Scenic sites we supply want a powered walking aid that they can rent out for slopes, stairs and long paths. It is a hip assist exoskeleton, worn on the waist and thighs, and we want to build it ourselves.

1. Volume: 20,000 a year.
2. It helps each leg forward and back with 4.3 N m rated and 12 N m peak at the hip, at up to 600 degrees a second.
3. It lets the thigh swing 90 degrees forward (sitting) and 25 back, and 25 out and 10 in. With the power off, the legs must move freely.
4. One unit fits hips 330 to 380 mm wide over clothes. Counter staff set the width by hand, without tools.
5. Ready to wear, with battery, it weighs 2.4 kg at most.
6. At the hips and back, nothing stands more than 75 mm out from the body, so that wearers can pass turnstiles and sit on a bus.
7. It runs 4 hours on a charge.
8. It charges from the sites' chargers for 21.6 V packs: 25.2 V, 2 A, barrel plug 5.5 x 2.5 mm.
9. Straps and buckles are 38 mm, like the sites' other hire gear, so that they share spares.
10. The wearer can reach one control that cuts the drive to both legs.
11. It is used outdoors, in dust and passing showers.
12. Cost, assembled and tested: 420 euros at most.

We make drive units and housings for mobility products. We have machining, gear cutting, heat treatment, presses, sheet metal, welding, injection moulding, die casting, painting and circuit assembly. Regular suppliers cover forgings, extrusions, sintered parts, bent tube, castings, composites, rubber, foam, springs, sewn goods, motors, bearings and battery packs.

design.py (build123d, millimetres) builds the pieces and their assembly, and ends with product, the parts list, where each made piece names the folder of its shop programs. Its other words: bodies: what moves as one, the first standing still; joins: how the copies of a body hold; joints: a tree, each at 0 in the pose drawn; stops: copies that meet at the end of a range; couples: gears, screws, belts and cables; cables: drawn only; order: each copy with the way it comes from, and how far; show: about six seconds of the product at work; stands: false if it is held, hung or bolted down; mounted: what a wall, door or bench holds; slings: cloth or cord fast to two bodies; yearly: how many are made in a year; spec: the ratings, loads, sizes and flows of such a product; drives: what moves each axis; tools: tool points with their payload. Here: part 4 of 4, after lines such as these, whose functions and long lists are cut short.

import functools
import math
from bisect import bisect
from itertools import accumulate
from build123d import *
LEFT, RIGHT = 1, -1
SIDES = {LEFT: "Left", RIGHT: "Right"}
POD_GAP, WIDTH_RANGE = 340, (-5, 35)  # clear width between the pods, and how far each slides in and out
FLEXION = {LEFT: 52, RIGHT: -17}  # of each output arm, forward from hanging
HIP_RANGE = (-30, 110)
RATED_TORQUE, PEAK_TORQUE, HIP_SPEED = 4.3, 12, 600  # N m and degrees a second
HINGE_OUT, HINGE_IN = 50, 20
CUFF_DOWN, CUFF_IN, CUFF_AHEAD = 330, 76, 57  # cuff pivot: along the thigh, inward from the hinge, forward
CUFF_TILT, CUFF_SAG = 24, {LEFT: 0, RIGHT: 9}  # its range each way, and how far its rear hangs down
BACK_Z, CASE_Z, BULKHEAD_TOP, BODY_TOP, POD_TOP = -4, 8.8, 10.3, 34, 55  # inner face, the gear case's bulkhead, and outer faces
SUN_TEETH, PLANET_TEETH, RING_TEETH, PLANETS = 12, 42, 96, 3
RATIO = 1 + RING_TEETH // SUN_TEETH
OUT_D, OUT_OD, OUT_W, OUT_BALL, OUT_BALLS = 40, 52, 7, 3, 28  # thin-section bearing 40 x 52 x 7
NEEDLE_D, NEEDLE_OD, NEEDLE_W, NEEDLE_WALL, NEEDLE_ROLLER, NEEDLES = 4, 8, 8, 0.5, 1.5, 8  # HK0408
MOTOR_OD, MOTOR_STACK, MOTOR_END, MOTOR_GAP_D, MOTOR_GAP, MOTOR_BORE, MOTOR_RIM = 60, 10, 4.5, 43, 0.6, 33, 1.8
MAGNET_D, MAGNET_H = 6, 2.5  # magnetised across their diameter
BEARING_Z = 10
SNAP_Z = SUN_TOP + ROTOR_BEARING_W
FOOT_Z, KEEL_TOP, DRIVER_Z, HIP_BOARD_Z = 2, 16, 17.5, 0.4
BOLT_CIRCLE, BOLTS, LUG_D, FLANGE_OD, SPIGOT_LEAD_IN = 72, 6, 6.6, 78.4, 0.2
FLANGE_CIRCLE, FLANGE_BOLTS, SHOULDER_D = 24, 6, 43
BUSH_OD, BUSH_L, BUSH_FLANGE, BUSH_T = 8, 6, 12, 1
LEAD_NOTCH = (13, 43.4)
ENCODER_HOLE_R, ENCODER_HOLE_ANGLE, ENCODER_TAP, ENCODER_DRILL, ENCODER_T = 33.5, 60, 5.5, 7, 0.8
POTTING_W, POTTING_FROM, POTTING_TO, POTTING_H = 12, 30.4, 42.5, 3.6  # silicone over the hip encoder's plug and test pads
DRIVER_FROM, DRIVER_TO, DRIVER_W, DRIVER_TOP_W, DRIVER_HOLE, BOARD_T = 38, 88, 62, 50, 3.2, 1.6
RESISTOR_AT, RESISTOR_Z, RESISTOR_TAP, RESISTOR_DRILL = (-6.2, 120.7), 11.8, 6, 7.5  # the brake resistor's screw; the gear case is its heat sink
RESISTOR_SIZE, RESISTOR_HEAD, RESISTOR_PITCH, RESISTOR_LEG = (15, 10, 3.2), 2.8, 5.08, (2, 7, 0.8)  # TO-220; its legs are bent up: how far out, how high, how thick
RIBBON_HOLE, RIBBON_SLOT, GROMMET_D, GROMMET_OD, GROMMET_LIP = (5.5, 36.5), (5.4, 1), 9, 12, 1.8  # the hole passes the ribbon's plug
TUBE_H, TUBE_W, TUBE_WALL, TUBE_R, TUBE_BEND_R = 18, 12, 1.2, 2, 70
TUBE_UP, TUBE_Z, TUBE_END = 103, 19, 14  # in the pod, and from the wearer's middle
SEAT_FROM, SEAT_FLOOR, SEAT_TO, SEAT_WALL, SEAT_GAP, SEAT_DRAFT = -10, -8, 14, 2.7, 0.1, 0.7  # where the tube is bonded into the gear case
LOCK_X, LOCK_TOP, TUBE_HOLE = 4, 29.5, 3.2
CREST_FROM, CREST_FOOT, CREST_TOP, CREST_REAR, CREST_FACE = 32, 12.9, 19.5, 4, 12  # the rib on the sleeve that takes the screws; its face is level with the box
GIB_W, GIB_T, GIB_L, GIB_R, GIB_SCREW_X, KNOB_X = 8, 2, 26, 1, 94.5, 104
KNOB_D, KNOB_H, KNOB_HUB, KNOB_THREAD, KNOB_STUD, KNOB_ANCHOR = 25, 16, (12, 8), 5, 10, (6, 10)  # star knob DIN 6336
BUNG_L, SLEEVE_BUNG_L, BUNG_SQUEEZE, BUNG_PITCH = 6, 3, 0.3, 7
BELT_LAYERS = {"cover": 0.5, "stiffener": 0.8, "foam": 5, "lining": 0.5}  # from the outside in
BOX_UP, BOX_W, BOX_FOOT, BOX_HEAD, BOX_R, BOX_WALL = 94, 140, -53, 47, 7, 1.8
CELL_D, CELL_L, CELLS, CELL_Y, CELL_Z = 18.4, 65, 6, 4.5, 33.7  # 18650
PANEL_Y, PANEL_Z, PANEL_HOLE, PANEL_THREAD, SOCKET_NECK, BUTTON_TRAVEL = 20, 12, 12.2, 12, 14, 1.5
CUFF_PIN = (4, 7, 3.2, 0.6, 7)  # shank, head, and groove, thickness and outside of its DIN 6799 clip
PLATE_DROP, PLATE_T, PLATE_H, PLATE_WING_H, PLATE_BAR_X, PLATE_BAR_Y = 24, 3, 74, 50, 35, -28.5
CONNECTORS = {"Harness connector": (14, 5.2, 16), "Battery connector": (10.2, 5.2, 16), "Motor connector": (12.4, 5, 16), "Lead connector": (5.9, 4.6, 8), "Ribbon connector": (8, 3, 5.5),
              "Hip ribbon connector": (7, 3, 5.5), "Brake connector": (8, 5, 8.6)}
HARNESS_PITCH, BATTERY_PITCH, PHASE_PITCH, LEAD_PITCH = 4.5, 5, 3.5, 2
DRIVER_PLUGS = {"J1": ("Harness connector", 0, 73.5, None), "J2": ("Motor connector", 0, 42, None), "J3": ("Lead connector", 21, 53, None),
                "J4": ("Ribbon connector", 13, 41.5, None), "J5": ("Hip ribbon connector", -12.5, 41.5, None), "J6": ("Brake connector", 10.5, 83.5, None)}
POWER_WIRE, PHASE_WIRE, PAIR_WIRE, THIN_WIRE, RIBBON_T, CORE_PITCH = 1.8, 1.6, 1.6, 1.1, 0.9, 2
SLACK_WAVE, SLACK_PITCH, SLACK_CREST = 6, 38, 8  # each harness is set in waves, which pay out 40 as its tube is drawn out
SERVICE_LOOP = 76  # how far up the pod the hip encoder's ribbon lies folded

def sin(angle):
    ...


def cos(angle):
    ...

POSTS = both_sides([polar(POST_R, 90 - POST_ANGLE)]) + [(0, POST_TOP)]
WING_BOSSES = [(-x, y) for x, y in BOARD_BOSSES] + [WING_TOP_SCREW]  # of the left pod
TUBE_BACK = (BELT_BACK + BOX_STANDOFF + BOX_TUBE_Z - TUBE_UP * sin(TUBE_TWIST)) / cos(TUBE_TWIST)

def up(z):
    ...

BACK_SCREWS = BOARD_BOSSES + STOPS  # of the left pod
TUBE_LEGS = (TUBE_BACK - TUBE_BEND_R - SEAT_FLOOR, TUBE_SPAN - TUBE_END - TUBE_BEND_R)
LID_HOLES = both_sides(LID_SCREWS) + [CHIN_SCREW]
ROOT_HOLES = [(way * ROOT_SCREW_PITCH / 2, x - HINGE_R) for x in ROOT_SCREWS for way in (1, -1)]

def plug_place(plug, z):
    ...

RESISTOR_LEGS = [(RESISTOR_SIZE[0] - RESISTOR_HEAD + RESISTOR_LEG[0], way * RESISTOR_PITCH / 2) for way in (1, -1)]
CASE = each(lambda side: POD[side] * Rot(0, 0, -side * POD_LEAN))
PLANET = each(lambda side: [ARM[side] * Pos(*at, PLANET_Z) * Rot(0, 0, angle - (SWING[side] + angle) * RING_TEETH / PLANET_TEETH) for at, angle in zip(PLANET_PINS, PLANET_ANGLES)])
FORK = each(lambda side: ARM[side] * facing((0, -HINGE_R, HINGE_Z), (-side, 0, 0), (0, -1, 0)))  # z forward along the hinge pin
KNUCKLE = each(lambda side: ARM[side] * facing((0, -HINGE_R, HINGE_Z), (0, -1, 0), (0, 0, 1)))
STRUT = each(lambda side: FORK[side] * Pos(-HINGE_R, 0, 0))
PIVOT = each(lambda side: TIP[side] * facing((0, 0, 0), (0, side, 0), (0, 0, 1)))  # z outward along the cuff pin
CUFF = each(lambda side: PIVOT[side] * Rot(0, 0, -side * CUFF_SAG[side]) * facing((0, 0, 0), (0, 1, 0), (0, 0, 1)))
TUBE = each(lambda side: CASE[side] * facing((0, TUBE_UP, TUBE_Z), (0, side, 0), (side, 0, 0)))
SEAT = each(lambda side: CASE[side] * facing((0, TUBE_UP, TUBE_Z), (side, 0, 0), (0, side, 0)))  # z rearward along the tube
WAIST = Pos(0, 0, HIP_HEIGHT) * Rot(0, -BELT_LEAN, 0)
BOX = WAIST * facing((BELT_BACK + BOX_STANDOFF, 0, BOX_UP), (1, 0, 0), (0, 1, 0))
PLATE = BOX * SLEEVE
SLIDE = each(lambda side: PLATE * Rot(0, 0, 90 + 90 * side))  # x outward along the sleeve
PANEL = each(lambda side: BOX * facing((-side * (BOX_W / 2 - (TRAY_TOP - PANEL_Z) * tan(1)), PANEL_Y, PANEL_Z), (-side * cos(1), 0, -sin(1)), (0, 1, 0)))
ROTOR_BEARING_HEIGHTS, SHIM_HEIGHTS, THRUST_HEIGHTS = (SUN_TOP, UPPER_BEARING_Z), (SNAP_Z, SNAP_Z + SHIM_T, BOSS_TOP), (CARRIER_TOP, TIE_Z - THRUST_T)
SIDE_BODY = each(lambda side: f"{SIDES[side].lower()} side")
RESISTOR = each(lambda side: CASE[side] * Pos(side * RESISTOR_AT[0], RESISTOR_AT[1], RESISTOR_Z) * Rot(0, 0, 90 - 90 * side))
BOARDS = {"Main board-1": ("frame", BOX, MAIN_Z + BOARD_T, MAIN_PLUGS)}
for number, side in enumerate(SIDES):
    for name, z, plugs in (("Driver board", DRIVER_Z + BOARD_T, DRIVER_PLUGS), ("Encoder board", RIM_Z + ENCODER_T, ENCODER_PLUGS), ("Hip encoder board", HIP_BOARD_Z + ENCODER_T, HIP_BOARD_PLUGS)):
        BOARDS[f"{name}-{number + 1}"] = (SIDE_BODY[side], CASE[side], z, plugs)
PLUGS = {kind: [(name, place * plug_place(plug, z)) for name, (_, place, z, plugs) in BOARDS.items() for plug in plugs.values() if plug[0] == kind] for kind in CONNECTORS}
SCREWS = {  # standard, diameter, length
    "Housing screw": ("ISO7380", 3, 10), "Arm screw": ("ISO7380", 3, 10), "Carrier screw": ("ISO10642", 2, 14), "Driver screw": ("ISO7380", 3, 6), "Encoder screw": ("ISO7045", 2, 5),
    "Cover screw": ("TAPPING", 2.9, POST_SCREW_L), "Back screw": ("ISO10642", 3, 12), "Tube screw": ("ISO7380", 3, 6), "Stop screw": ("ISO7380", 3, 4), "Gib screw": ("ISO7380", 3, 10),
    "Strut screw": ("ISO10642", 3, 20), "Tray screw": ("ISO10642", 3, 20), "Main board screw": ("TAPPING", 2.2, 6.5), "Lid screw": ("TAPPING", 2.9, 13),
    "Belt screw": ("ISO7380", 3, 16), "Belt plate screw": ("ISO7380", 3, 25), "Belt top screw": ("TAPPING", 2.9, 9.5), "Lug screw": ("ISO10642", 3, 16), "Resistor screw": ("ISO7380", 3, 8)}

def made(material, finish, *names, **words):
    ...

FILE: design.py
def bought(name, title, material, finish, grams, **words):
    return {name: {"bought": title, "material": material, "finish": finish, "grams": grams, **words}}


def panel_thread(male, pitch, top, bottom):
    return [{"male": male, "d": PANEL_THREAD, "pitch": pitch, "from": [0, 0, top], "to": [0, 0, bottom]}]


def handed_names(*names):
    return [f"{word} {name}" for name in names for word in SIDES.values()]


MOTOR = "frameless torque motor 60 x 10, bore 33, 0.5 N m, 1.4 N m peak, 24 V 5.5 A winding with thermistor"
OUTPUT_BEARING = "thin section bearing 40 x 52 x 7, four-point, 3.4 kN"
NEEDLE_BEARING = "drawn cup needle bearing HK0408, 4 x 8 x 8"
BATTERY = "lithium-ion battery pack 6S1P 18650, 21.6 V 3 Ah, 20 A, with protection board and thermistor"
SWITCH = "panel push button 12 mm, latching, flush, 2 A"
SOCKET = "DC barrel socket, panel 5.5 x 2.5, M12, 30 V 5 A"
WAIST_BUCKLE = "side-release buckle 38 mm, dual adjust, acetal, black"
LADDER_BUCKLE = "ladder-lock buckle 38 mm, acetal, black"
KNOB = "star knob 25, M5x10 stud, DIN 6336"
TAPE = "binding tape 20 mm, nylon"
BLACK, CLOTH = "#17171b plastic", "#16161a fabric"

PIECES = {
    **made("PC-ABS", "#62628a paint", *handed_names("pod cover")),
    **made("PA6-GF30", BLACK, *handed_names("pod body", "pod back"), "Thigh plate"),
    **made("PA6-GF30", "#1b1a22 paint", *handed_names("strut front", "strut rear"), "Strut tip"),
    **made("PC-ABS V0", BLACK, "Lumbar tray", "Lumbar lid"),
    **made("aluminium A380", "aluminium", "Motor housing"),
    **made("aluminium A380", "#17171b paint", *handed_names("gear case")),
    **made("aluminium A380", "#26262b paint", "Knuckle"),
    **made("aluminium 7075-T6", "#26262b anodised", "Output arm"),
    **made("aluminium 7075-T6", "aluminium", "Planet carrier", "Rotor hub"),
    **made("aluminium 6061-T6", "#1b1b1f anodised", "Back plate"),
    **made("aluminium 6061-T6", "#1b1b1f anodised", "Waist tube"),
    **made("aluminium 5052-H32", "aluminium", "Wing plate"),
    **made("case-hardening steel 16MnCr5", "steel", "Sun shaft", "Planet gear"),
    **made("sintered steel", "steel", "Ring gear"),
    **made("steel DC01", "steel", "Carrier ring"),
    **made("stainless steel 304", "stainless steel", "Cuff pin"),
    **made("stainless spring steel 301", "stainless steel", "Clamp gib"),
    **made("FR4", "green", "Main board", "Driver board", "Encoder board", "Hip encoder board"),
    **made("foam", "black foam", "Cover gasket", "Pod gasket", "Lumbar gasket", "Battery pad", "Front pad foam", "Rear pad foam", "Belt foam", *handed_names("wing foam")),
    **made("rubber NBR", "black rubber", "Tube boot", "Pod boot", "Tube bung", "Sleeve bung"),
    **made("TPU", "black rubber", "Stop buffer"),  # 95 Shore A
    **made("silicone", "#d8d8dc rubber", "Key strip"),
    **made("silicone", "grey rubber", "Thermal pad"),
    **made("felt", "grey felt", "Output seal"),
    **made("PP", BLACK, "Belt stiffener", *handed_names("wing stiffener"), flexible=True),
    **made("fabric", CLOTH, "Front pad facing", "Pad band", "Buckle loop", "Outer strap", "Back strap", "Back loop", *handed_names("inner strap", "waist strap")),
    **made("fabric", "#23232d fabric", "Belt cover", *handed_names("wing cover")),
    **made("fabric", "#7b7a80 fabric", "Rear pad facing", "Reflective tape"),
    **made("fabric", "#55555c fabric", "Front pad lining", "Rear pad lining", "Belt lining", *handed_names("wing lining")),
    **made("fabric", "#e8823c fabric", "Belt tab", "Pad tab"),
    # Every metric screw comes with a locking patch on its thread
    **{name: {"bought": f"{standard} {'M' * (standard != 'TAPPING')}{d}x{length}"} | ({"finish": "stainless steel"} if name == "Strut screw" else {}) for name, (standard, d, length) in SCREWS.items()},
    **{name: {"bought": "BEARING 625"} for name in ("Rotor bearing outer ring", "Rotor bearing inner ring")},
    **{name: {"bought": f"MAGNET {MAGNET_D}x{MAGNET_H}"} for name in ("Hip magnet", "Rotor magnet")},
    "Cuff clip": {"bought": f"DIN6799 {CUFF_PIN[2]}"},
    **bought("Motor stator", MOTOR, "laminated silicon steel", "steel", 67.9),
    **bought("Motor windings", MOTOR, "copper, potted", "copper", 70),
    **bought("Motor rotor", MOTOR, "steel ring with neodymium magnets", "nickel", 53.6),
    **bought("Output bearing outer ring", OUTPUT_BEARING, "bearing steel", "ground steel", 15.1),
    **bought("Output bearing inner ring", OUTPUT_BEARING, "bearing steel", "ground steel", 13.3),
    **bought("Output bearing balls", OUTPUT_BEARING, "steel balls in a brass cage", "brass", 3.5),
    **bought("Needle bearing cup", NEEDLE_BEARING, "case-hardened sheet steel", "bright steel", 0.88),
    **bought("Needle bearing needles", NEEDLE_BEARING, "bearing steel 100Cr6 needles in a steel cage", "bright steel", 0.72),
    **bought("Planet pin", "hardened dowel pin 4 h6 x 20, steel", "hardened steel", "ground steel", 2),
    **bought("Hinge pin", "hardened dowel pin 6 m6 x 24, stainless steel, ISO 8734", "hardened stainless steel 420", "ground steel", 5.3),
    **bought("Thrust washer", "hardened shim washer 4 x 10 x 0.2, spring steel", "spring steel", "bright steel", 0.1),
    **bought("Carrier spacer", "spacer sleeve 2.2 x 4 x 8.5, steel", "steel", "zinc steel", 0.58),
    **bought("Wave washer", "wave spring washer for bearing 625, 15.6 x 12.8 x 0.2, 20 N", "spring steel", "blackened steel", 0.1, flexible=True),
    **bought("Width knob", KNOB, "pa6, glass-filled", BLACK, 4.5),
    **bought("Knob stud", KNOB, "steel", "zinc steel", 3.3, threads=[{"male": True, "d": KNOB_THREAD, "pitch": 0.8, "from": [0, 0, 0], "to": [0, 0, -KNOB_STUD]}]),
    **bought("Shim ring", "shim ring 5 x 8 x 1, steel", "steel", "steel", 0.24),
    **bought("Circlip", "bore circlip DIN 472 16 x 1, groove 16.8 x 1.1", "spring steel", "blackened steel", 0.55, flexible=True),
    **bought("Hinge bush", "flanged plain bush 6 x 8 x 6, flange 12, plastic, 80 MPa", "filled pa6 with solid lubricant", "dark grey plastic", 0.3),
    **bought("Grommet", "split rubber grommet for flat cable, 9 mm hole, 1.5 mm panel", "rubber", "black rubber", 0.6, flexible=True),
    **bought("Sound vent", "self-adhesive acoustic vent 10 mm, water-repellent polyester mesh", "fabric", CLOTH, 0.02),
    **bought("Belt washer", "large washer ISO7093 M3, 9 x 0.8, zinc steel", "mild steel", "zinc steel", 0.35),
    **bought("Battery cell", BATTERY, "lithium-ion cell in a steel can", "#3d7a52 plastic", 46),
    **bought("Cell holder", BATTERY, "PC-ABS V0 with nickel links", BLACK, 12),
    **bought("Protection board", BATTERY, "FR4", "green", 7),
    **bought("Power switch", SWITCH, "stainless steel 304", "stainless steel", 5, threads=panel_thread(True, 0.75, 0, -12)),
    **bought("Power button", SWITCH, "stainless steel 304", "stainless steel", 0.8),
    **bought("Switch nut", SWITCH, "nickel brass", "nickel", 1.1, threads=panel_thread(False, 0.75, -BOX_WALL, -BOX_WALL - 3)),
    **bought("Charging socket", SOCKET, "pa6, glass-filled", BLACK, 2.01, threads=panel_thread(True, 1, -SOCKET_NECK, 0)),
    **bought("Socket contacts", SOCKET, "brass, nickel-plated", "nickel", 0.55),
    **bought("Socket nut", SOCKET, "brass, nickel-plated", "nickel", 2.07, threads=panel_thread(False, 1, -6.3, -BOX_WALL)),
    **bought("Socket cap", "dust cap for a 5.5 mm barrel socket, silicone", "silicone", "black rubber", 0.4),
    **bought("Harness connector", "keyed plug and board socket, 2 power and 2 signal poles, 15 A", "PA66 with brass contacts", "yellow plastic", 2),
    **bought("Battery connector", "keyed plug and board socket XT30, 2 poles, 15 A, 30 A peak", "PA66 with brass contacts", "yellow plastic", 1.6),
    **bought("Motor connector", "keyed plug and board socket MR30, 3 poles, 15 A", "PA66 with brass contacts", "yellow plastic", 2),
    **bought("Lead connector", "keyed plug and board socket JST PH, 2 poles, 2 A", "PA66 with brass contacts", "white plastic", 0.25),
    **bought("Ribbon connector", "keyed plug and board socket JST SH, 6 poles, 1 A", "PA66 with brass contacts", "white plastic", 0.15),
    **bought("Hip ribbon connector", "keyed plug and board socket JST SH, 5 poles, 1 A", "PA66 with brass contacts", "white plastic", 0.13),
    **bought("Brake connector", "keyed plug and surface-mount socket JST PH, 2 poles, 2 A", "PA66 with brass contacts", "white plastic", 0.35),
    **bought("Brake resistor", "thick-film power resistor TO-220, 16 ohm 50 W, insulated base", "ceramic and copper in epoxy", BLACK, 2),  # it goes on with thermal paste
    **bought("Plug potting", "silicone potting compound, neutral cure", "silicone", "black rubber", 0.4),
    **bought("Waist buckle socket", WAIST_BUCKLE, "pom", BLACK, 6.4),
    **bought("Waist buckle plug", WAIST_BUCKLE, "pom", BLACK, 5.6),
    **bought("Cuff buckle", LADDER_BUCKLE, "pom", "#303036 plastic", 5),
    **bought("Back buckle", LADDER_BUCKLE, "pom", "#303036 plastic", 5),
    **bought("Front pad binding", TAPE, "fabric", CLOTH, 1.7),
    **bought("Rear pad binding", TAPE, "fabric", CLOTH, 3),
    **bought("Belt binding", TAPE, "fabric", CLOTH, 2.2),
    **bought("Left wing binding", TAPE, "fabric", CLOTH, 4.1),
    **bought("Right wing binding", TAPE, "fabric", CLOTH, 4.1),
    **bought("Hook tape", "hook tape 38 mm, sew-on, nylon", "fabric", CLOTH, 1),
    **bought("Loop tape", "loop tape 38 mm, sew-on, nylon", "fabric", CLOTH, 1.2),
}


def point(place, *at):
    return [round(v, 3) for v in (place * Pos(*at)).position]


def heading(place, *way):
    return [round(v, 5) for v in (place * Pos(*way)).position - place.position]


def copies(name, count, first=1):
    return [f"{name}-{k}" for k in range(first, first + count)]


def plugs_of(board_name):
    return [f"{kind}-{k + 1}" for kind in CONNECTORS for k, (name, _) in enumerate(PLUGS[kind]) if name == board_name]


def put(names, place=Location(), way=(0, 0, 1), travel=60):
    return {"put": [names] if isinstance(names, str) else names, "from": heading(place, *way), "travel": travel}


def laid(names, how):
    return {"put": [names] if isinstance(names, str) else names, "in_place": how}


def group(name, *steps):
    return {"group": name, "steps": list(steps)}


DOWNWARD = (0, 0, -1)


def board_group(name, place):
    return group(name.lower(), {"put": [name]}, put(plugs_of(name), place, travel=20))

class Leg:
    """Bodies, joints and assembly steps of one side."""

    def __init__(self, side):
        self.side, self.word, self.number = side, SIDES[side].lower(), list(SIDES).index(side)

    def many(self, name, count):
        return copies(name, count, self.number * count + 1)

    def one(self, name):
        return f"{name}-{self.number + 1}" if name in PIECES else f"{SIDES[self.side]} {name}-1"

    def these(self, *names):
        return [self.one(name) for name in names]

    def named(self, name):
        return f"{self.word} {name}"

    def pad(self, name):
        return self.these(*(f"{name} pad {part}" for part in ("facing", "foam", "lining", "binding")))

    def wing(self):
        return self.these(*(f"wing {name}" for name in BELT_LAYERS))

    def planets(self):
        return list(zip(*(self.many(name, PLANETS) for name in ("Planet gear", "Needle bearing cup", "Needle bearing needles"))))

    def bodies(self):
        many, boards = self.many, self.these("Driver board", "Encoder board", "Hip encoder board")
        parts = {
            "side": self.these("Waist tube", "Pod boot", "Tube bung", "Tube screw", "gear case", "pod cover", "pod body", "pod back", "Cover gasket", "Pod gasket", "Output bearing outer ring",
                               "Output bearing balls", "Output seal", "Ring gear", "Motor housing", "Motor stator", "Motor windings", "Circlip", "Wave washer", "Thermal pad", "Grommet",
                               "Brake resistor", "Resistor screw", "Plug potting", "wing binding", "Wing plate", "Reflective tape", "Belt tab", "waist strap")
            + many("Cover screw", len(POSTS)) + many("Back screw", len(BACK_SCREWS)) + many("Housing screw", BOLTS) + many("Driver screw", 4) + many("Belt screw", len(WING_BOSSES))
            + [copy for name in ("Stop buffer", "Rotor bearing outer ring", "Encoder screw") for copy in many(name, 2)]
            + boards + [plug for name in boards for plug in plugs_of(name)] + self.wing() + (BUCKLE_HALVES + ["Back strap-1"] if self.side == LEFT else ["Back buckle-1", "Back loop-1"]),
            "arm": self.these("Output arm", "Planet carrier", "Carrier ring", "Output bearing inner ring", "Hip magnet") + many("Arm screw", FLANGE_BOLTS) + many("Hinge bush", 2)
            + [copy for name in ("Planet pin", "Carrier spacer", "Carrier screw") for copy in many(name, PLANETS)] + many("Thrust washer", 2 * PLANETS),
            "rotor": self.these("Motor rotor", "Rotor hub", "Sun shaft", "Rotor magnet") + many("Rotor bearing inner ring", 2) + many("Shim ring", len(SHIM_HEIGHTS)),
            **{f"planet {k + 1}": list(planet) for k, planet in enumerate(self.planets())},
            "strut": self.these("Knuckle", "Hinge pin", "strut front", "strut rear", "Strut tip", "Cuff pin", "Cuff clip") + many("Strut screw", len(ROOT_HOLES)),
            "cuff": self.these("Thigh plate", "Pad tab", "Buckle loop", "Cuff buckle", "Outer strap", "inner strap", "Loop tape", "Hook tape") + self.pad("Front") + self.pad("Rear") + many("Pad band", 2)}
        return {self.named(name): names for name, names in parts.items()}

    def joints(self):
        side, named = self.side, self.named
        hinge = lambda name, on, moves, place, way, **words: {"name": named(name), "type": "hinge", "on": named(on), "moves": named(moves), "at": point(place, 0, 0, 0), "axis": heading(place, 0, 0, way), **words}
        return [{"name": named("width"), "type": "slide", "on": "frame", "moves": named("side"), "at": point(SLIDE[side], KNOB_X, 0, 0), "axis": heading(SLIDE[side], 1, 0, 0),
                 "range": list(WIDTH_RANGE), "holds_by": self.these("Clamp gib", "Waist tube")},
                hinge("hip", "side", "arm", CASE[side] * up(BEARING_Z + OUT_W / 2), -side, range=[limit - FLEXION[side] for limit in HIP_RANGE]),
                hinge("motor", "side", "rotor", CASE[side] * up(SNAP_Z), -side),
                *(hinge(f"planet pin {k + 1}", "arm", f"planet {k + 1}", place * up(NEEDLE_W / 2), -side) for k, place in enumerate(PLANET[side])),
                # These two swing freely between their stops: the load that holds them is the wearer's thigh in the cuff
                hinge("abduction", "arm", "strut", FORK[side], side, range=[-HINGE_IN, HINGE_OUT], holds_by="load"),
                hinge("cuff tilt", "strut", "cuff", PIVOT[side], -side, range=self.tilts(), holds_by="load")]

    def tilts(self):
        return [way * CUFF_TILT - CUFF_SAG[self.side] for way in (-1, 1)]

    def stops(self):
        return [*({"joint": self.named("width"), "at": at, "between": self.these("Waist tube", "Stop screw")} for at in WIDTH_RANGE),
                *({"joint": self.named("abduction"), "at": at, "between": self.these("Knuckle", "Output arm")} for at in (-HINGE_IN, HINGE_OUT)),
                *({"joint": self.named("cuff tilt"), "at": at, "between": self.these("Thigh plate", "Strut tip")} for at in self.tilts())]

    def couples(self):
        gears = self.many("Planet gear", PLANETS)
        return [*({"follows": self.named(f"planet pin {k + 1}"), "drive": self.named("hip"), "ratio": -RING_TEETH / PLANET_TEETH, "between": [gear, self.one("Ring gear")]} for k, gear in enumerate(gears)),
                {"follows": self.named("motor"), "drive": self.named("hip"), "ratio": RATIO, "between": [self.one("Sun shaft"), gears[0]]}]

    def drive(self):
        return {"joint": self.named("hip"), "by": self.these("Motor stator", "Motor rotor"), "rated": RATED_TORQUE, "peak": PEAK_TORQUE, "speed": HIP_SPEED, "brake": False}

    def joins(self):
        one, many = self.one, self.many
        pairs = {
            "press": [("Output bearing outer ring", "gear case"), ("Output bearing inner ring", "Planet carrier"), ("Rotor hub", "Sun shaft"), ("Hinge pin", "Knuckle"),
                      # Boots, bungs and buffers are stretched on or squeezed in, and held by their own grip
                      ("Pod boot", "Waist tube"), ("Tube bung", "Waist tube")],
            "glue": [("Ring gear", "gear case"), ("Waist tube", "gear case"), ("Motor stator", "Motor housing"), ("Motor rotor", "Rotor hub"), ("Rotor magnet", "Rotor hub"),
                     ("Hip magnet", "Planet carrier"), ("Output seal", "gear case"), ("Thermal pad", "gear case"), ("Pod gasket", "gear case"), ("Cover gasket", "pod body"),
                     ("Hip encoder board", "pod back"), ("Plug potting", "Hip encoder board"),
                     # The shells are plasma-treated, and bonded with a toughened methacrylate in a jig
                     ("strut front", "strut rear"), ("Strut tip", "strut front"), ("Strut tip", "strut rear"), ("strut front", "Knuckle"), ("strut rear", "Knuckle"),
                     ("Front pad facing", "Thigh plate"), *((f"{pad} pad {skin}", f"{pad} pad foam") for pad in ("Front", "Rear") for skin in ("facing", "lining")), ("wing foam", "wing lining")],
            # The buckle loop goes round the bars of plate and buckle and is sewn to itself
            "sew": [("Front pad binding", "Front pad facing"), ("Rear pad binding", "Rear pad facing"), ("Outer strap", "Rear pad facing"), ("inner strap", "Rear pad facing"),
                    ("Loop tape", "inner strap"), ("Hook tape", "inner strap"), ("Buckle loop", "Thigh plate"), ("Buckle loop", "Cuff buckle"), ("wing stiffener", "wing cover"),
                    ("waist strap", "wing stiffener"), ("wing binding", "wing cover"), ("wing binding", "wing lining"), ("Reflective tape", "wing cover"), ("Belt tab", "wing cover")],
            "tie": [("Outer strap", "Cuff buckle")],
            "snap": [("Circlip", "Motor housing"), ("Grommet", "gear case"), ("Cuff clip", "Cuff pin")]}
        groups = [("Planet pin", PLANETS, "Planet carrier", "press"), ("Planet pin", PLANETS, "Carrier ring", "press"), ("Stop buffer", 2, "gear case", "press"),
                  ("Hinge bush", 2, "Output arm", "press"), ("Rotor bearing inner ring", 2, "Sun shaft", "press"), ("Pad band", 2, "Rear pad facing", "sew")]
        return [*([one(a), one(b), how] for how in pairs for a, b in pairs[how]),
                *([copy, one(host), how] for name, count, host, how in groups for copy in many(name, count)),
                *([cup, gear, "press"] for gear, cup, _ in self.planets()),
                *([copy, one("Motor housing"), how] for copy, how in zip(many("Rotor bearing outer ring", 2), ("press", "glue"))),
                [one("Tube boot"), "Back plate-1", "press"], [one("Pad tab"), many("Pad band", 2)[1], "sew"]]

    def drive_steps(self):
        one, many, these, named, pod, seat = self.one, self.many, self.these, self.named, CASE[self.side], SEAT[self.side]
        outer, inner, shims, washers = many("Rotor bearing outer ring", 2), many("Rotor bearing inner ring", 2), many("Shim ring", len(SHIM_HEIGHTS)), many("Thrust washer", 2 * PLANETS)
        bushes = [{"put": [bush], "path": [heading(FORK[self.side], 0, 0, way * (BUSH_L + 0.5)), heading(FORK[self.side], 30, 0, 0)]} for bush, way in zip(many("Hinge bush", 2), (1, -1))]
        return [  # teeth and needles are greased for life as they go in
            *(group(named(f"planet set {k + 1}"), {"put": [gear]}, put([cup, needles], pod, travel=15)) for k, (gear, cup, needles) in enumerate(self.planets())),
            # The ring is pressed down on the spacers, and the same stroke brings the pins flush with it
            group(named("carrier"), {"put": [one("Planet carrier")]}, put(many("Planet pin", PLANETS), pod), put(washers[::2], pod), *(put("@" + named(f"planet set {k + 1}"), pod) for k in range(PLANETS)),
                  put(washers[1::2] + many("Carrier spacer", PLANETS), pod), put(one("Carrier ring"), pod), put(many("Carrier screw", PLANETS), pod), put(one("Hip magnet"), pod, DOWNWARD)),
            group(named("rotor set"), {"put": [one("Rotor hub")]}, put(one("Motor rotor"), pod)),
            group(named("motor set"), {"put": [one("Motor housing")]}, put(one("Circlip"), pod), put([outer[0], inner[0]], pod, DOWNWARD), put(one("Sun shaft"), pod, DOWNWARD),
                  put(shims[0], pod), put([shims[1], one("Wave washer")], pod), put([outer[1], inner[1]], pod), put(shims[2], pod), put(these("Motor stator", "Motor windings"), pod),
                  put("@" + named("rotor set"), pod), put(one("Rotor magnet"), pod)),
            group(named("fork"), {"put": [one("Output arm")]}, *bushes),
            *(board_group(name, pod) for name in these("Driver board", "Encoder board", "Hip encoder board")),
            # The ribbon is plugged in and potted while the back is held clear of the pod, on the service loop
            group(named("back"), {"put": [one("pod back")]}, put("@" + one("Hip encoder board").lower(), pod), laid(one("Plug potting"), "poured")),
            group(named("tube"), {"put": [one("Waist tube")]}, put(one("Pod boot"), seat, DOWNWARD)),
            # The finished harness is drawn through the tube before the bung is clipped on it, and the hip encoder's ribbon through the bulkhead before the grommet is
            group(named("drive"), {"put": [one("gear case")]}, put(one("Pod gasket"), pod), put("@" + named("tube"), seat), put(one("Tube screw"), pod), put(one("Tube bung"), seat, DOWNWARD),
                  put(these(*(f"Output bearing {part}" for part in ("outer ring", "inner ring", "balls"))), pod),
                  put(one("Ring gear"), pod), put("@" + named("carrier"), pod), put("@" + named("motor set"), pod), put(many("Housing screw", BOLTS), pod),
                  put([one("Output seal"), one("Grommet"), *many("Stop buffer", 2)], pod, DOWNWARD, 30),
                  put(one("Brake resistor"), pod), put(one("Resistor screw"), pod), put(one("Thermal pad"), pod), put("@" + one("Driver board").lower(), pod), put(many("Driver screw", 4), pod),
                  put("@" + one("Encoder board").lower(), pod), put(many("Encoder screw", 2), pod), put(one("pod body"), pod), put(one("Cover gasket"), pod),
                  put(one("pod cover"), pod), put(many("Cover screw", len(POSTS)), pod, DOWNWARD), put("@" + named("fork"), pod, DOWNWARD), put(many("Arm screw", FLANGE_BOLTS), pod, DOWNWARD),
                  put("@" + named("back"), pod, DOWNWARD), put(many("Back screw", len(BACK_SCREWS)), pod, DOWNWARD))]

    def frame_steps(self):
        one, slide = self.one, SLIDE[self.side]
        return [put(one("Tube boot"), slide, (1, 0, 0)), put(one("Clamp gib"), slide, (1, 0, 0)), put(one("Gib screw"), slide), put("@" + self.named("drive"), slide, (1, 0, 0), 120),
                put(one("Stop screw"), PLATE, (0, 1, 0), 20), put(self.these("Width knob", "Knob stud"), slide)]

    def wing_steps(self):
        cover, stiffener, foam, lining = self.wing()
        return group(self.named("wing"), {"put": [cover]}, *(put(name, CASE[self.side]) for name in self.these("Reflective tape", "Belt tab")),
                     *(put(name, WAIST, travel=200) for name in (stiffener, self.one("Wing plate"), foam, lining)), laid(self.one("wing binding"), "wound"))

    def leg_steps(self):
        one, many, named, side = self.one, self.many, self.named, self.side
        strut, cuff, fork, pivot = STRUT[side], CUFF[side], FORK[side], PIVOT[side]
        pad = lambda names, way: [{"put": [names[0]]}, put(names[1], cuff, way, 150), put(names[2], cuff, way, 150), laid(names[3], "wound")]
        return [
            group(named("rod"), {"put": [one("strut rear")]}, put(one("Strut tip"), strut), put(one("strut front"), strut, travel=100), put(one("Knuckle"), strut, (-1, 0, 0)),
                  put(many("Strut screw", len(ROOT_HOLES)), KNUCKLE[side], (1, 0, 0))),
            group(named("front pad"), *pad(self.pad("Front"), (0, -1, 0))),
            group(named("rear pad"), *pad(self.pad("Rear"), (0, 0, 1)), put(many("Pad band", 2), cuff, (0, -1, 0), 100), put(one("Pad tab"), cuff, (0, -1, 0))),
            group(named("thigh cuff"), {"put": [one("Thigh plate")]}, put("@" + named("front pad"), cuff, (0, -1, 0)), laid(one("inner strap"), "threaded"),
                  *(put(one(name), cuff) for name in ("Loop tape", "Hook tape")),
                  put("@" + named("rear pad"), cuff, travel=200), put(one("Cuff buckle"), cuff, travel=100), laid(one("Buckle loop"), "threaded"), laid(one("Outer strap"), "threaded")),
            put("@" + named("rod"), fork, (1, 0, 0)), put(one("Hinge pin"), fork),
            put("@" + named("thigh cuff"), cuff, (0, -1, 0)), put(one("Cuff pin"), pivot), put(one("Cuff clip"), pivot, (1, 0, 0), 15)]


LEGS = [Leg(side) for side in SIDES]
BUCKLE_HALVES = ["Waist buckle socket-1", "Waist buckle plug-1"]
BELT_PARTS = [f"Belt {name}-1" for name in BELT_LAYERS]
CELL_COPIES, HOLDERS = copies("Battery cell", CELLS), copies("Cell holder", 2)

ORDER = [
    *(step for leg in LEGS for step in leg.drive_steps()),
    board_group("Main board-1", BOX),
    group("battery", {"put": HOLDERS[:1]}, *(put(name, BOX, (0, -1, 0), 80) for name in CELL_COPIES + HOLDERS[1:]), put("Protection board-1", BOX, DOWNWARD)),
    group("lid", {"put": ["Lumbar lid-1"]}, put("Battery pad-1", BOX, DOWNWARD)),
    group("back pad", {"put": BELT_PARTS[:1]}, *(put(name, WAIST, travel=200) for name in BELT_PARTS[1:]), laid("Belt binding-1", "wound")),
    *(leg.wing_steps() for leg in LEGS),
    group("belt", {"put": ["@left wing", "@right wing"]}, put(BUCKLE_HALVES, WAIST), *(laid(leg.one("waist strap"), "threaded") for leg in LEGS),
          put("Back buckle-1", WAIST, travel=100), laid("Back loop-1", "threaded")),
    {"put": ["Back plate-1"]},
    *(step for leg in LEGS for step in leg.frame_steps()),
    put("Sleeve bung-1", PLATE), put("Lumbar tray-1", BOX, DOWNWARD), put(copies("Tray screw", 2) + copies("Lug screw", 2), BOX, DOWNWARD), put("Sound vent-1", BOX), put("Key strip-1", BOX),
    put("@main board-1", BOX), put(copies("Main board screw", 4), BOX),
    put(["Power switch-1", "Power button-1"], PANEL[RIGHT], travel=30), put(["Charging socket-1", "Socket contacts-1"], PANEL[LEFT], travel=30),
    *({"put": [nut], "path": [heading(PANEL[side], 0, 0, -22), heading(BOX, 0, 0, 40)]} for nut, side in (("Switch nut-1", RIGHT), ("Socket nut-1", LEFT))),
    put("@battery", BOX), put("Lumbar gasket-1", BOX), put("@lid", BOX), put(copies("Lid screw", len(LID_HOLES)), BOX, DOWNWARD),
    put("Socket cap-1", PANEL[LEFT], travel=10), put("@back pad", BOX, DOWNWARD), put("@belt", WAIST, travel=300),
    *(put(leg.many("Belt screw", len(WING_BOSSES)), CASE[leg.side], DOWNWARD) for leg in LEGS),
    put(copies("Belt washer", 4), BOX, DOWNWARD), put(copies("Belt plate screw", 2) + copies("Belt top screw", 2), BOX, DOWNWARD), laid("Back strap-1", "threaded"),
    *(step for leg in LEGS for step in leg.leg_steps())]


def wire(d, colour, *stretches):
    """A wire that rounds the corners of a way; each stretch is a body, a place and points in it."""
    corners = [(body, (place * Pos(*at)).position) for body, place, *spots in stretches for at in spots]
    legs = [(body, a, b, (b - a).normalized()) for (body, a), (_, b) in zip(corners, corners[1:])]
    marks = [(*corners[0], legs[0][3]), *((body, (a + b) / 2, way) for body, a, b, way in legs[1:-1]), (*corners[-1], legs[-1][3])]
    return {"d": d, "finish": f"{colour} rubber", "through": [[body, [round(v, 2) for v in at], [round(v, 3) for v in way]] for body, at, way in marks]}


def ribbon(pod, *stretches):
    """A flat cable: its supply pair, and its signal cores beside them."""
    return [wire(RIBBON_T, colour, *((body, Pos(heading(pod, by, 0, 0)) * place, *spots) for body, place, *spots in stretches)) for by, colour in ((0.6, "red"), (-0.6, "grey"))]


def plug_end(board_name, ref, across_by=0, lead=6):
    """The start of a way out of a plug."""
    body, place, z, plugs = BOARDS[board_name]
    length = CONNECTORS[plugs[ref][0]][2]
    return body, place * plug_place(plugs[ref], z), (across_by, 0, length), (across_by, 0, length + lead)


def backward(stretch):
    return *stretch[:2], *stretch[:1:-1]


def through_tube(side, core):
    """From the sleeve's window to the bung in the pod, in waves between the tube's roof and floor."""
    r, bend = TUBE_BEND_R - core * CORE_PITCH, TUBE_BEND_R * math.pi / 2
    clear = TUBE_LEGS[1] + bend + TUBE_BACK - TUBE_BEND_R - LOCK_X - 3  # as far as the tube's screw

    def at(s, height):
        angle = 90 * (1 - min(max((s - TUBE_LEGS[1]) / bend, 0), 1))
        before, past = max(TUBE_LEGS[1] - s, 0), max(s - TUBE_LEGS[1] - bend, 0)
        return TUBE_BACK - TUBE_BEND_R + r * sin(angle) - past, TUBE_BEND_R - r * cos(angle) + before, side * height

    crests = range(int(2 * clear / SLACK_PITCH))
    waves = [at(k * SLACK_PITCH / 2 + (1 + way) * SLACK_CREST / 2, SLACK_WAVE * (1 if k % 2 else -1)) for k in crests for way in (-1, 1)]
    return SIDE_BODY[side], TUBE[side], *waves, at(clear, 0), (SEAT_FROM - 7, core * CORE_PITCH, 0)


def harness(leg):
    """Three cores side by side: the signal pair lies between the two power wires."""
    side, out = leg.side, -leg.side
    main, driver = "J2" if side == LEFT else "J3", leg.one("Driver board")
    return [wire(POWER_WIRE if core else PAIR_WIRE, "white" if not core else "red" if core * out > 0 else "black", plug_end("Main board-1", main, -out * core * HARNESS_PITCH, 2.5),
                 ("frame", PLATE, *((out * BUNG_PITCH / 2, core * CORE_PITCH, z) for z in (CREST_FOOT + 3, 1))), through_tube(side, core),
                 (SIDE_BODY[side], CASE[side], *((out * x, y, z - core * CORE_PITCH) for x, y, z in ((18.5, 82, 24.5), (14, 57, 26))), (-out * core * 3, 54, 42.6)),
                 backward(plug_end(driver, "J1", -out * core * HARNESS_PITCH, 7.5))) for core in (-1, 0, 1)]


def pod_wires(leg):
    pod, driver, notch = (SIDE_BODY[leg.side], CASE[leg.side]), leg.one("Driver board"), LEAD_NOTCH[1] + 2
    on_winding = lambda x: (x, math.sqrt((MOTOR_OD / 2 - MOTOR_RIM) ** 2 - x ** 2), notch)
    x, y, over = leg.side * RIBBON_HOLE[0], RIBBON_HOLE[1], HIP_BOARD_Z + ENCODER_T + POTTING_H + 0.6
    # The hip encoder's ribbon lies in a loop between the keels, so that it is plugged in with the back held well clear of the pod
    loop = [(0, SERVICE_LOOP, FOOT_Z), (x / 2, SERVICE_LOOP, CASE_Z - 1), (x / 2, SERVICE_LOOP - 12, CASE_Z - 1), (x, y + 12, over), (x, y, over)]
    return [*(wire(PHASE_WIRE, colour, plug_end(driver, "J2", k * PHASE_PITCH, 10.3), (*pod, on_winding(k * PHASE_PITCH))) for k, colour in zip((-1, 0, 1), ("yellow", "blue", "green"))),
            wire(THIN_WIRE, "white", plug_end(driver, "J3", 0, 4), (*pod, (10, 50, 32), (5.4, 47, notch), (5.4, 36, notch), on_winding(5.4))),
            *ribbon(pod[1], plug_end(leg.one("Encoder board"), "J1", 0, 4), (*pod, (13, 39, 50)), backward(plug_end(driver, "J4", 0, 12))),
            *ribbon(pod[1], plug_end(leg.one("Hip encoder board"), "J1", 0, 10), (*pod, *loop, (x, y, 21), (-9, y, 30)), backward(plug_end(driver, "J5", 0, 6)))]


def brake_wires(leg):
    """From the driver's plug over the tube's seat to the resistor's legs, where they are soldered and sleeved."""
    side, body, wires = leg.side, SIDE_BODY[leg.side], []
    for way, at in zip((1, -1), RESISTOR_LEGS):
        x, z = side * (LOCK_X + 7) + way * LEAD_PITCH / 2, LOCK_TOP + 0.5
        across_post = [(DRIVER_PLUGS["J6"][1] + way * LEAD_PITCH / 2, DRIVER_TO + 3 + way, z), (x, DRIVER_TO + 3 + way, z)] * (side == RIGHT)
        wires.append(wire(THIN_WIRE, "orange", plug_end(leg.one("Driver board"), "J6", way * LEAD_PITCH / 2, 3.3), (body, CASE[side], *across_post, (x, TUBE_UP + TUBE_H / 2, z)),
                          (body, RESISTOR[side], (*at, z - RESISTOR_Z), (*at, RESISTOR_LEG[1]))))
    return wires


def box_wires():
    box, under, poles = ("frame", BOX), CELL_Z - CELL_D / 2 - 1.2, ((1, "black"), (-1, "red"))
    return [*(wire(POWER_WIRE, colour, plug_end("Main board-1", "J1", k * BATTERY_PITCH / 2, 5.5 - k * 1.5), (*box, (-43.5, 4 + k * 2.5, 15), (-43.5, 4 + k * 2.5, under))) for k, colour in poles),
            wire(THIN_WIRE, "white", plug_end("Main board-1", "J4", 0, 4), (*box, (42, -1, 16), (42, 6, 17), (42, 6, under))),
            *(wire(THIN_WIRE, colour, plug_end("Main board-1", "J5", -k * LEAD_PITCH / 2, 3), ("frame", PANEL[RIGHT], (k * 2.5, 0, -26), (k * 2.5, 0, -23))) for k, colour in poles),
            *(wire(THIN_WIRE, colour, plug_end("Main board-1", "J6", k * LEAD_PITCH / 2, 4), ("frame", PANEL[LEFT], (0, 2 + k * 2, -23), (0, 2 + k * 2, -18.5))) for k, colour in poles)]


def widths(each_side, seconds):
    return {"move": {leg.named("width"): each_side for leg in LEGS}, "seconds": seconds}


def stride(left, right, seconds, spread=0, tilt=None):
    """Both thighs' angles forward from hanging."""
    moves = {"left hip": left - FLEXION[LEFT], "right hip": right - FLEXION[RIGHT]}
    tilts = {leg.named("cuff tilt"): 0 if tilt is None else leg.side * tilt - CUFF_SAG[leg.side] for leg in LEGS}
    return {"move": moves | tilts | {leg.named("abduction"): spread for leg in LEGS}, "seconds": seconds}


product = {
    "name": "Hip walking assist exoskeleton",
    "yearly": 20000,
    "pieces": PIECES,
    "bodies": {"frame": ["Back plate-1"], **{name: parts for leg in LEGS for name, parts in leg.bodies().items()}, "button": ["Power button-1"]},
    "joins": [*(join for leg in LEGS for join in leg.joins()), *([plug, name, "solder"] for name in BOARDS for plug in plugs_of(name)),
              ["Belt stiffener-1", "Belt cover-1", "sew"], ["Belt foam-1", "Belt lining-1", "glue"], *(["Belt binding-1", skin, "sew"] for skin in BELT_PARTS[::3]),
              # The pack is bought whole: its cells lie in the holders and are spot-welded to their nickel links
              *([cell, holder, "press"] for cell in CELL_COPIES for holder in HOLDERS), ["Protection board-1", CELL_COPIES[2], "glue"],
              ["Battery pad-1", "Lumbar lid-1", "glue"], ["Lumbar gasket-1", "Lumbar tray-1", "glue"], ["Sleeve bung-1", "Back plate-1", "press"], ["Socket cap-1", "Charging socket-1", "press"],
              ["Sound vent-1", "Lumbar tray-1", "glue"], ["Left waist strap-1", BUCKLE_HALVES[0], "tie"],
              # The back loop goes round the buckle's bar and is sewn to itself and the wing
              ["Back strap-1", "Left wing cover-1", "sew"], ["Back loop-1", "Right wing cover-1", "sew"], ["Back loop-1", "Back buckle-1", "sew"]],
    # Waist straps and back strap close the belt into one loop; they are let out through their buckles as the frame is widened
    "slings": [["Right waist strap-1", SIDE_BODY[RIGHT], SIDE_BODY[LEFT]], ["Back strap-1", SIDE_BODY[LEFT], SIDE_BODY[RIGHT]]],
    "joints": [*(joint for leg in LEGS for joint in leg.joints()),
               {"name": "power", "type": "slide", "on": "frame", "moves": "button", "at": point(PANEL[RIGHT], 0, 0, 1.5), "axis": heading(PANEL[RIGHT], *DOWNWARD), "range": [0, BUTTON_TRAVEL]}],
    "stops": [stop for leg in LEGS for stop in leg.stops()],
    "couples": [couple for leg in LEGS for couple in leg.couples()],
    "drives": [leg.drive() for leg in LEGS],
    # It carries no payload: the cuffs push the wearer's thighs, with the force under "loads"
    "tools": [{"on": leg.one("Thigh plate"), "at": point(CUFF[leg.side], 0, -PLATE_DROP, 0), "payload_kg": 0} for leg in LEGS],
    # Rails: the 6S pack gives 21.6 V (25.2 V full), 20 A, through its protection board, the 20 A fuse and the transistor switch of the main board to both
    #   harnesses (8 A peak each). Main board: 3.3 V, 0.5 A from a step-down converter. Each driver board: 12 V, 0.1 A for its gates and 3.3 V, 0.15 A for logic and encoders.
    # Hip motor, left and right: three phases (5.5 A, 15 A peak) from the bridge of its driver board, J2; its thermistor on J3. There is no brake and no fan.
    # Rotor encoder: six-pole ribbon to driver J4. Hip angle encoder: five-pole ribbon to driver J5, on a bus of its own with series resistors, and fed through a 50 mA resettable fuse.
    # Drivers: power and CAN pair from main board J2 (left) and J3 (right) to their J1.
    # Power button, which is the stop button too: main board J5; it drives the transistor switch, and so cuts both drives. Inertial sensor: on the main board.
    # Pack: main board J1, its thermistor J4. Charging socket (25.2 V, 2 A): main board J6, through a switch that is closed only from 0 to 45 C; the drives are blocked while it is live.
    # Braking current that a full pack refuses: each driver's chopper (on at 27.7 V, off at 26.5 V) switches 1.7 A, 46 W into the brake resistor on its gear case, driver J6.
    # The level key, four lamps and the sounder are on the main board.
    "cables": [*(cable for leg in LEGS for cable in harness(leg) + pod_wires(leg) + brake_wires(leg)), *box_wires()],
    "order": ORDER,
    "show": [widths(20, 0.5), widths(0, 0.4), {"move": {"power": BUTTON_TRAVEL}, "seconds": 0.3}, stride(-17, 45, 0.9, 4, 4), stride(45, -17, 0.9, -3, -4), stride(-20, 85, 1.1, 3, 8),
             stride(85, -20, 1.1, 3, -8), stride(10, 10, 0.9, 22), stride(*FLEXION.values(), 0.8)],
    "stands": False,
    "mounted": ["Belt lining-1", "Belt stiffener-1"],  # nothing is bolted down: the belt is worn on the waist
    # Gaskets and the bulkhead shut motor and driver off from the arm's room, whose slot stays open and drains downward; the hip encoder in it is lacquered, and its plug potted
    "spec": {"grams": 2400, "volts": 21.6, "run_hours": 4,
             "loads": [{"on": leg.one("Thigh plate"), "newtons": round(PEAK_TORQUE * 1000 / CUFF_DOWN), "way": heading(CUFF[leg.side], 0, 1, 0), "at": point(CUFF[leg.side], 0, -PLATE_DROP, 0)} for leg in LEGS]},
}
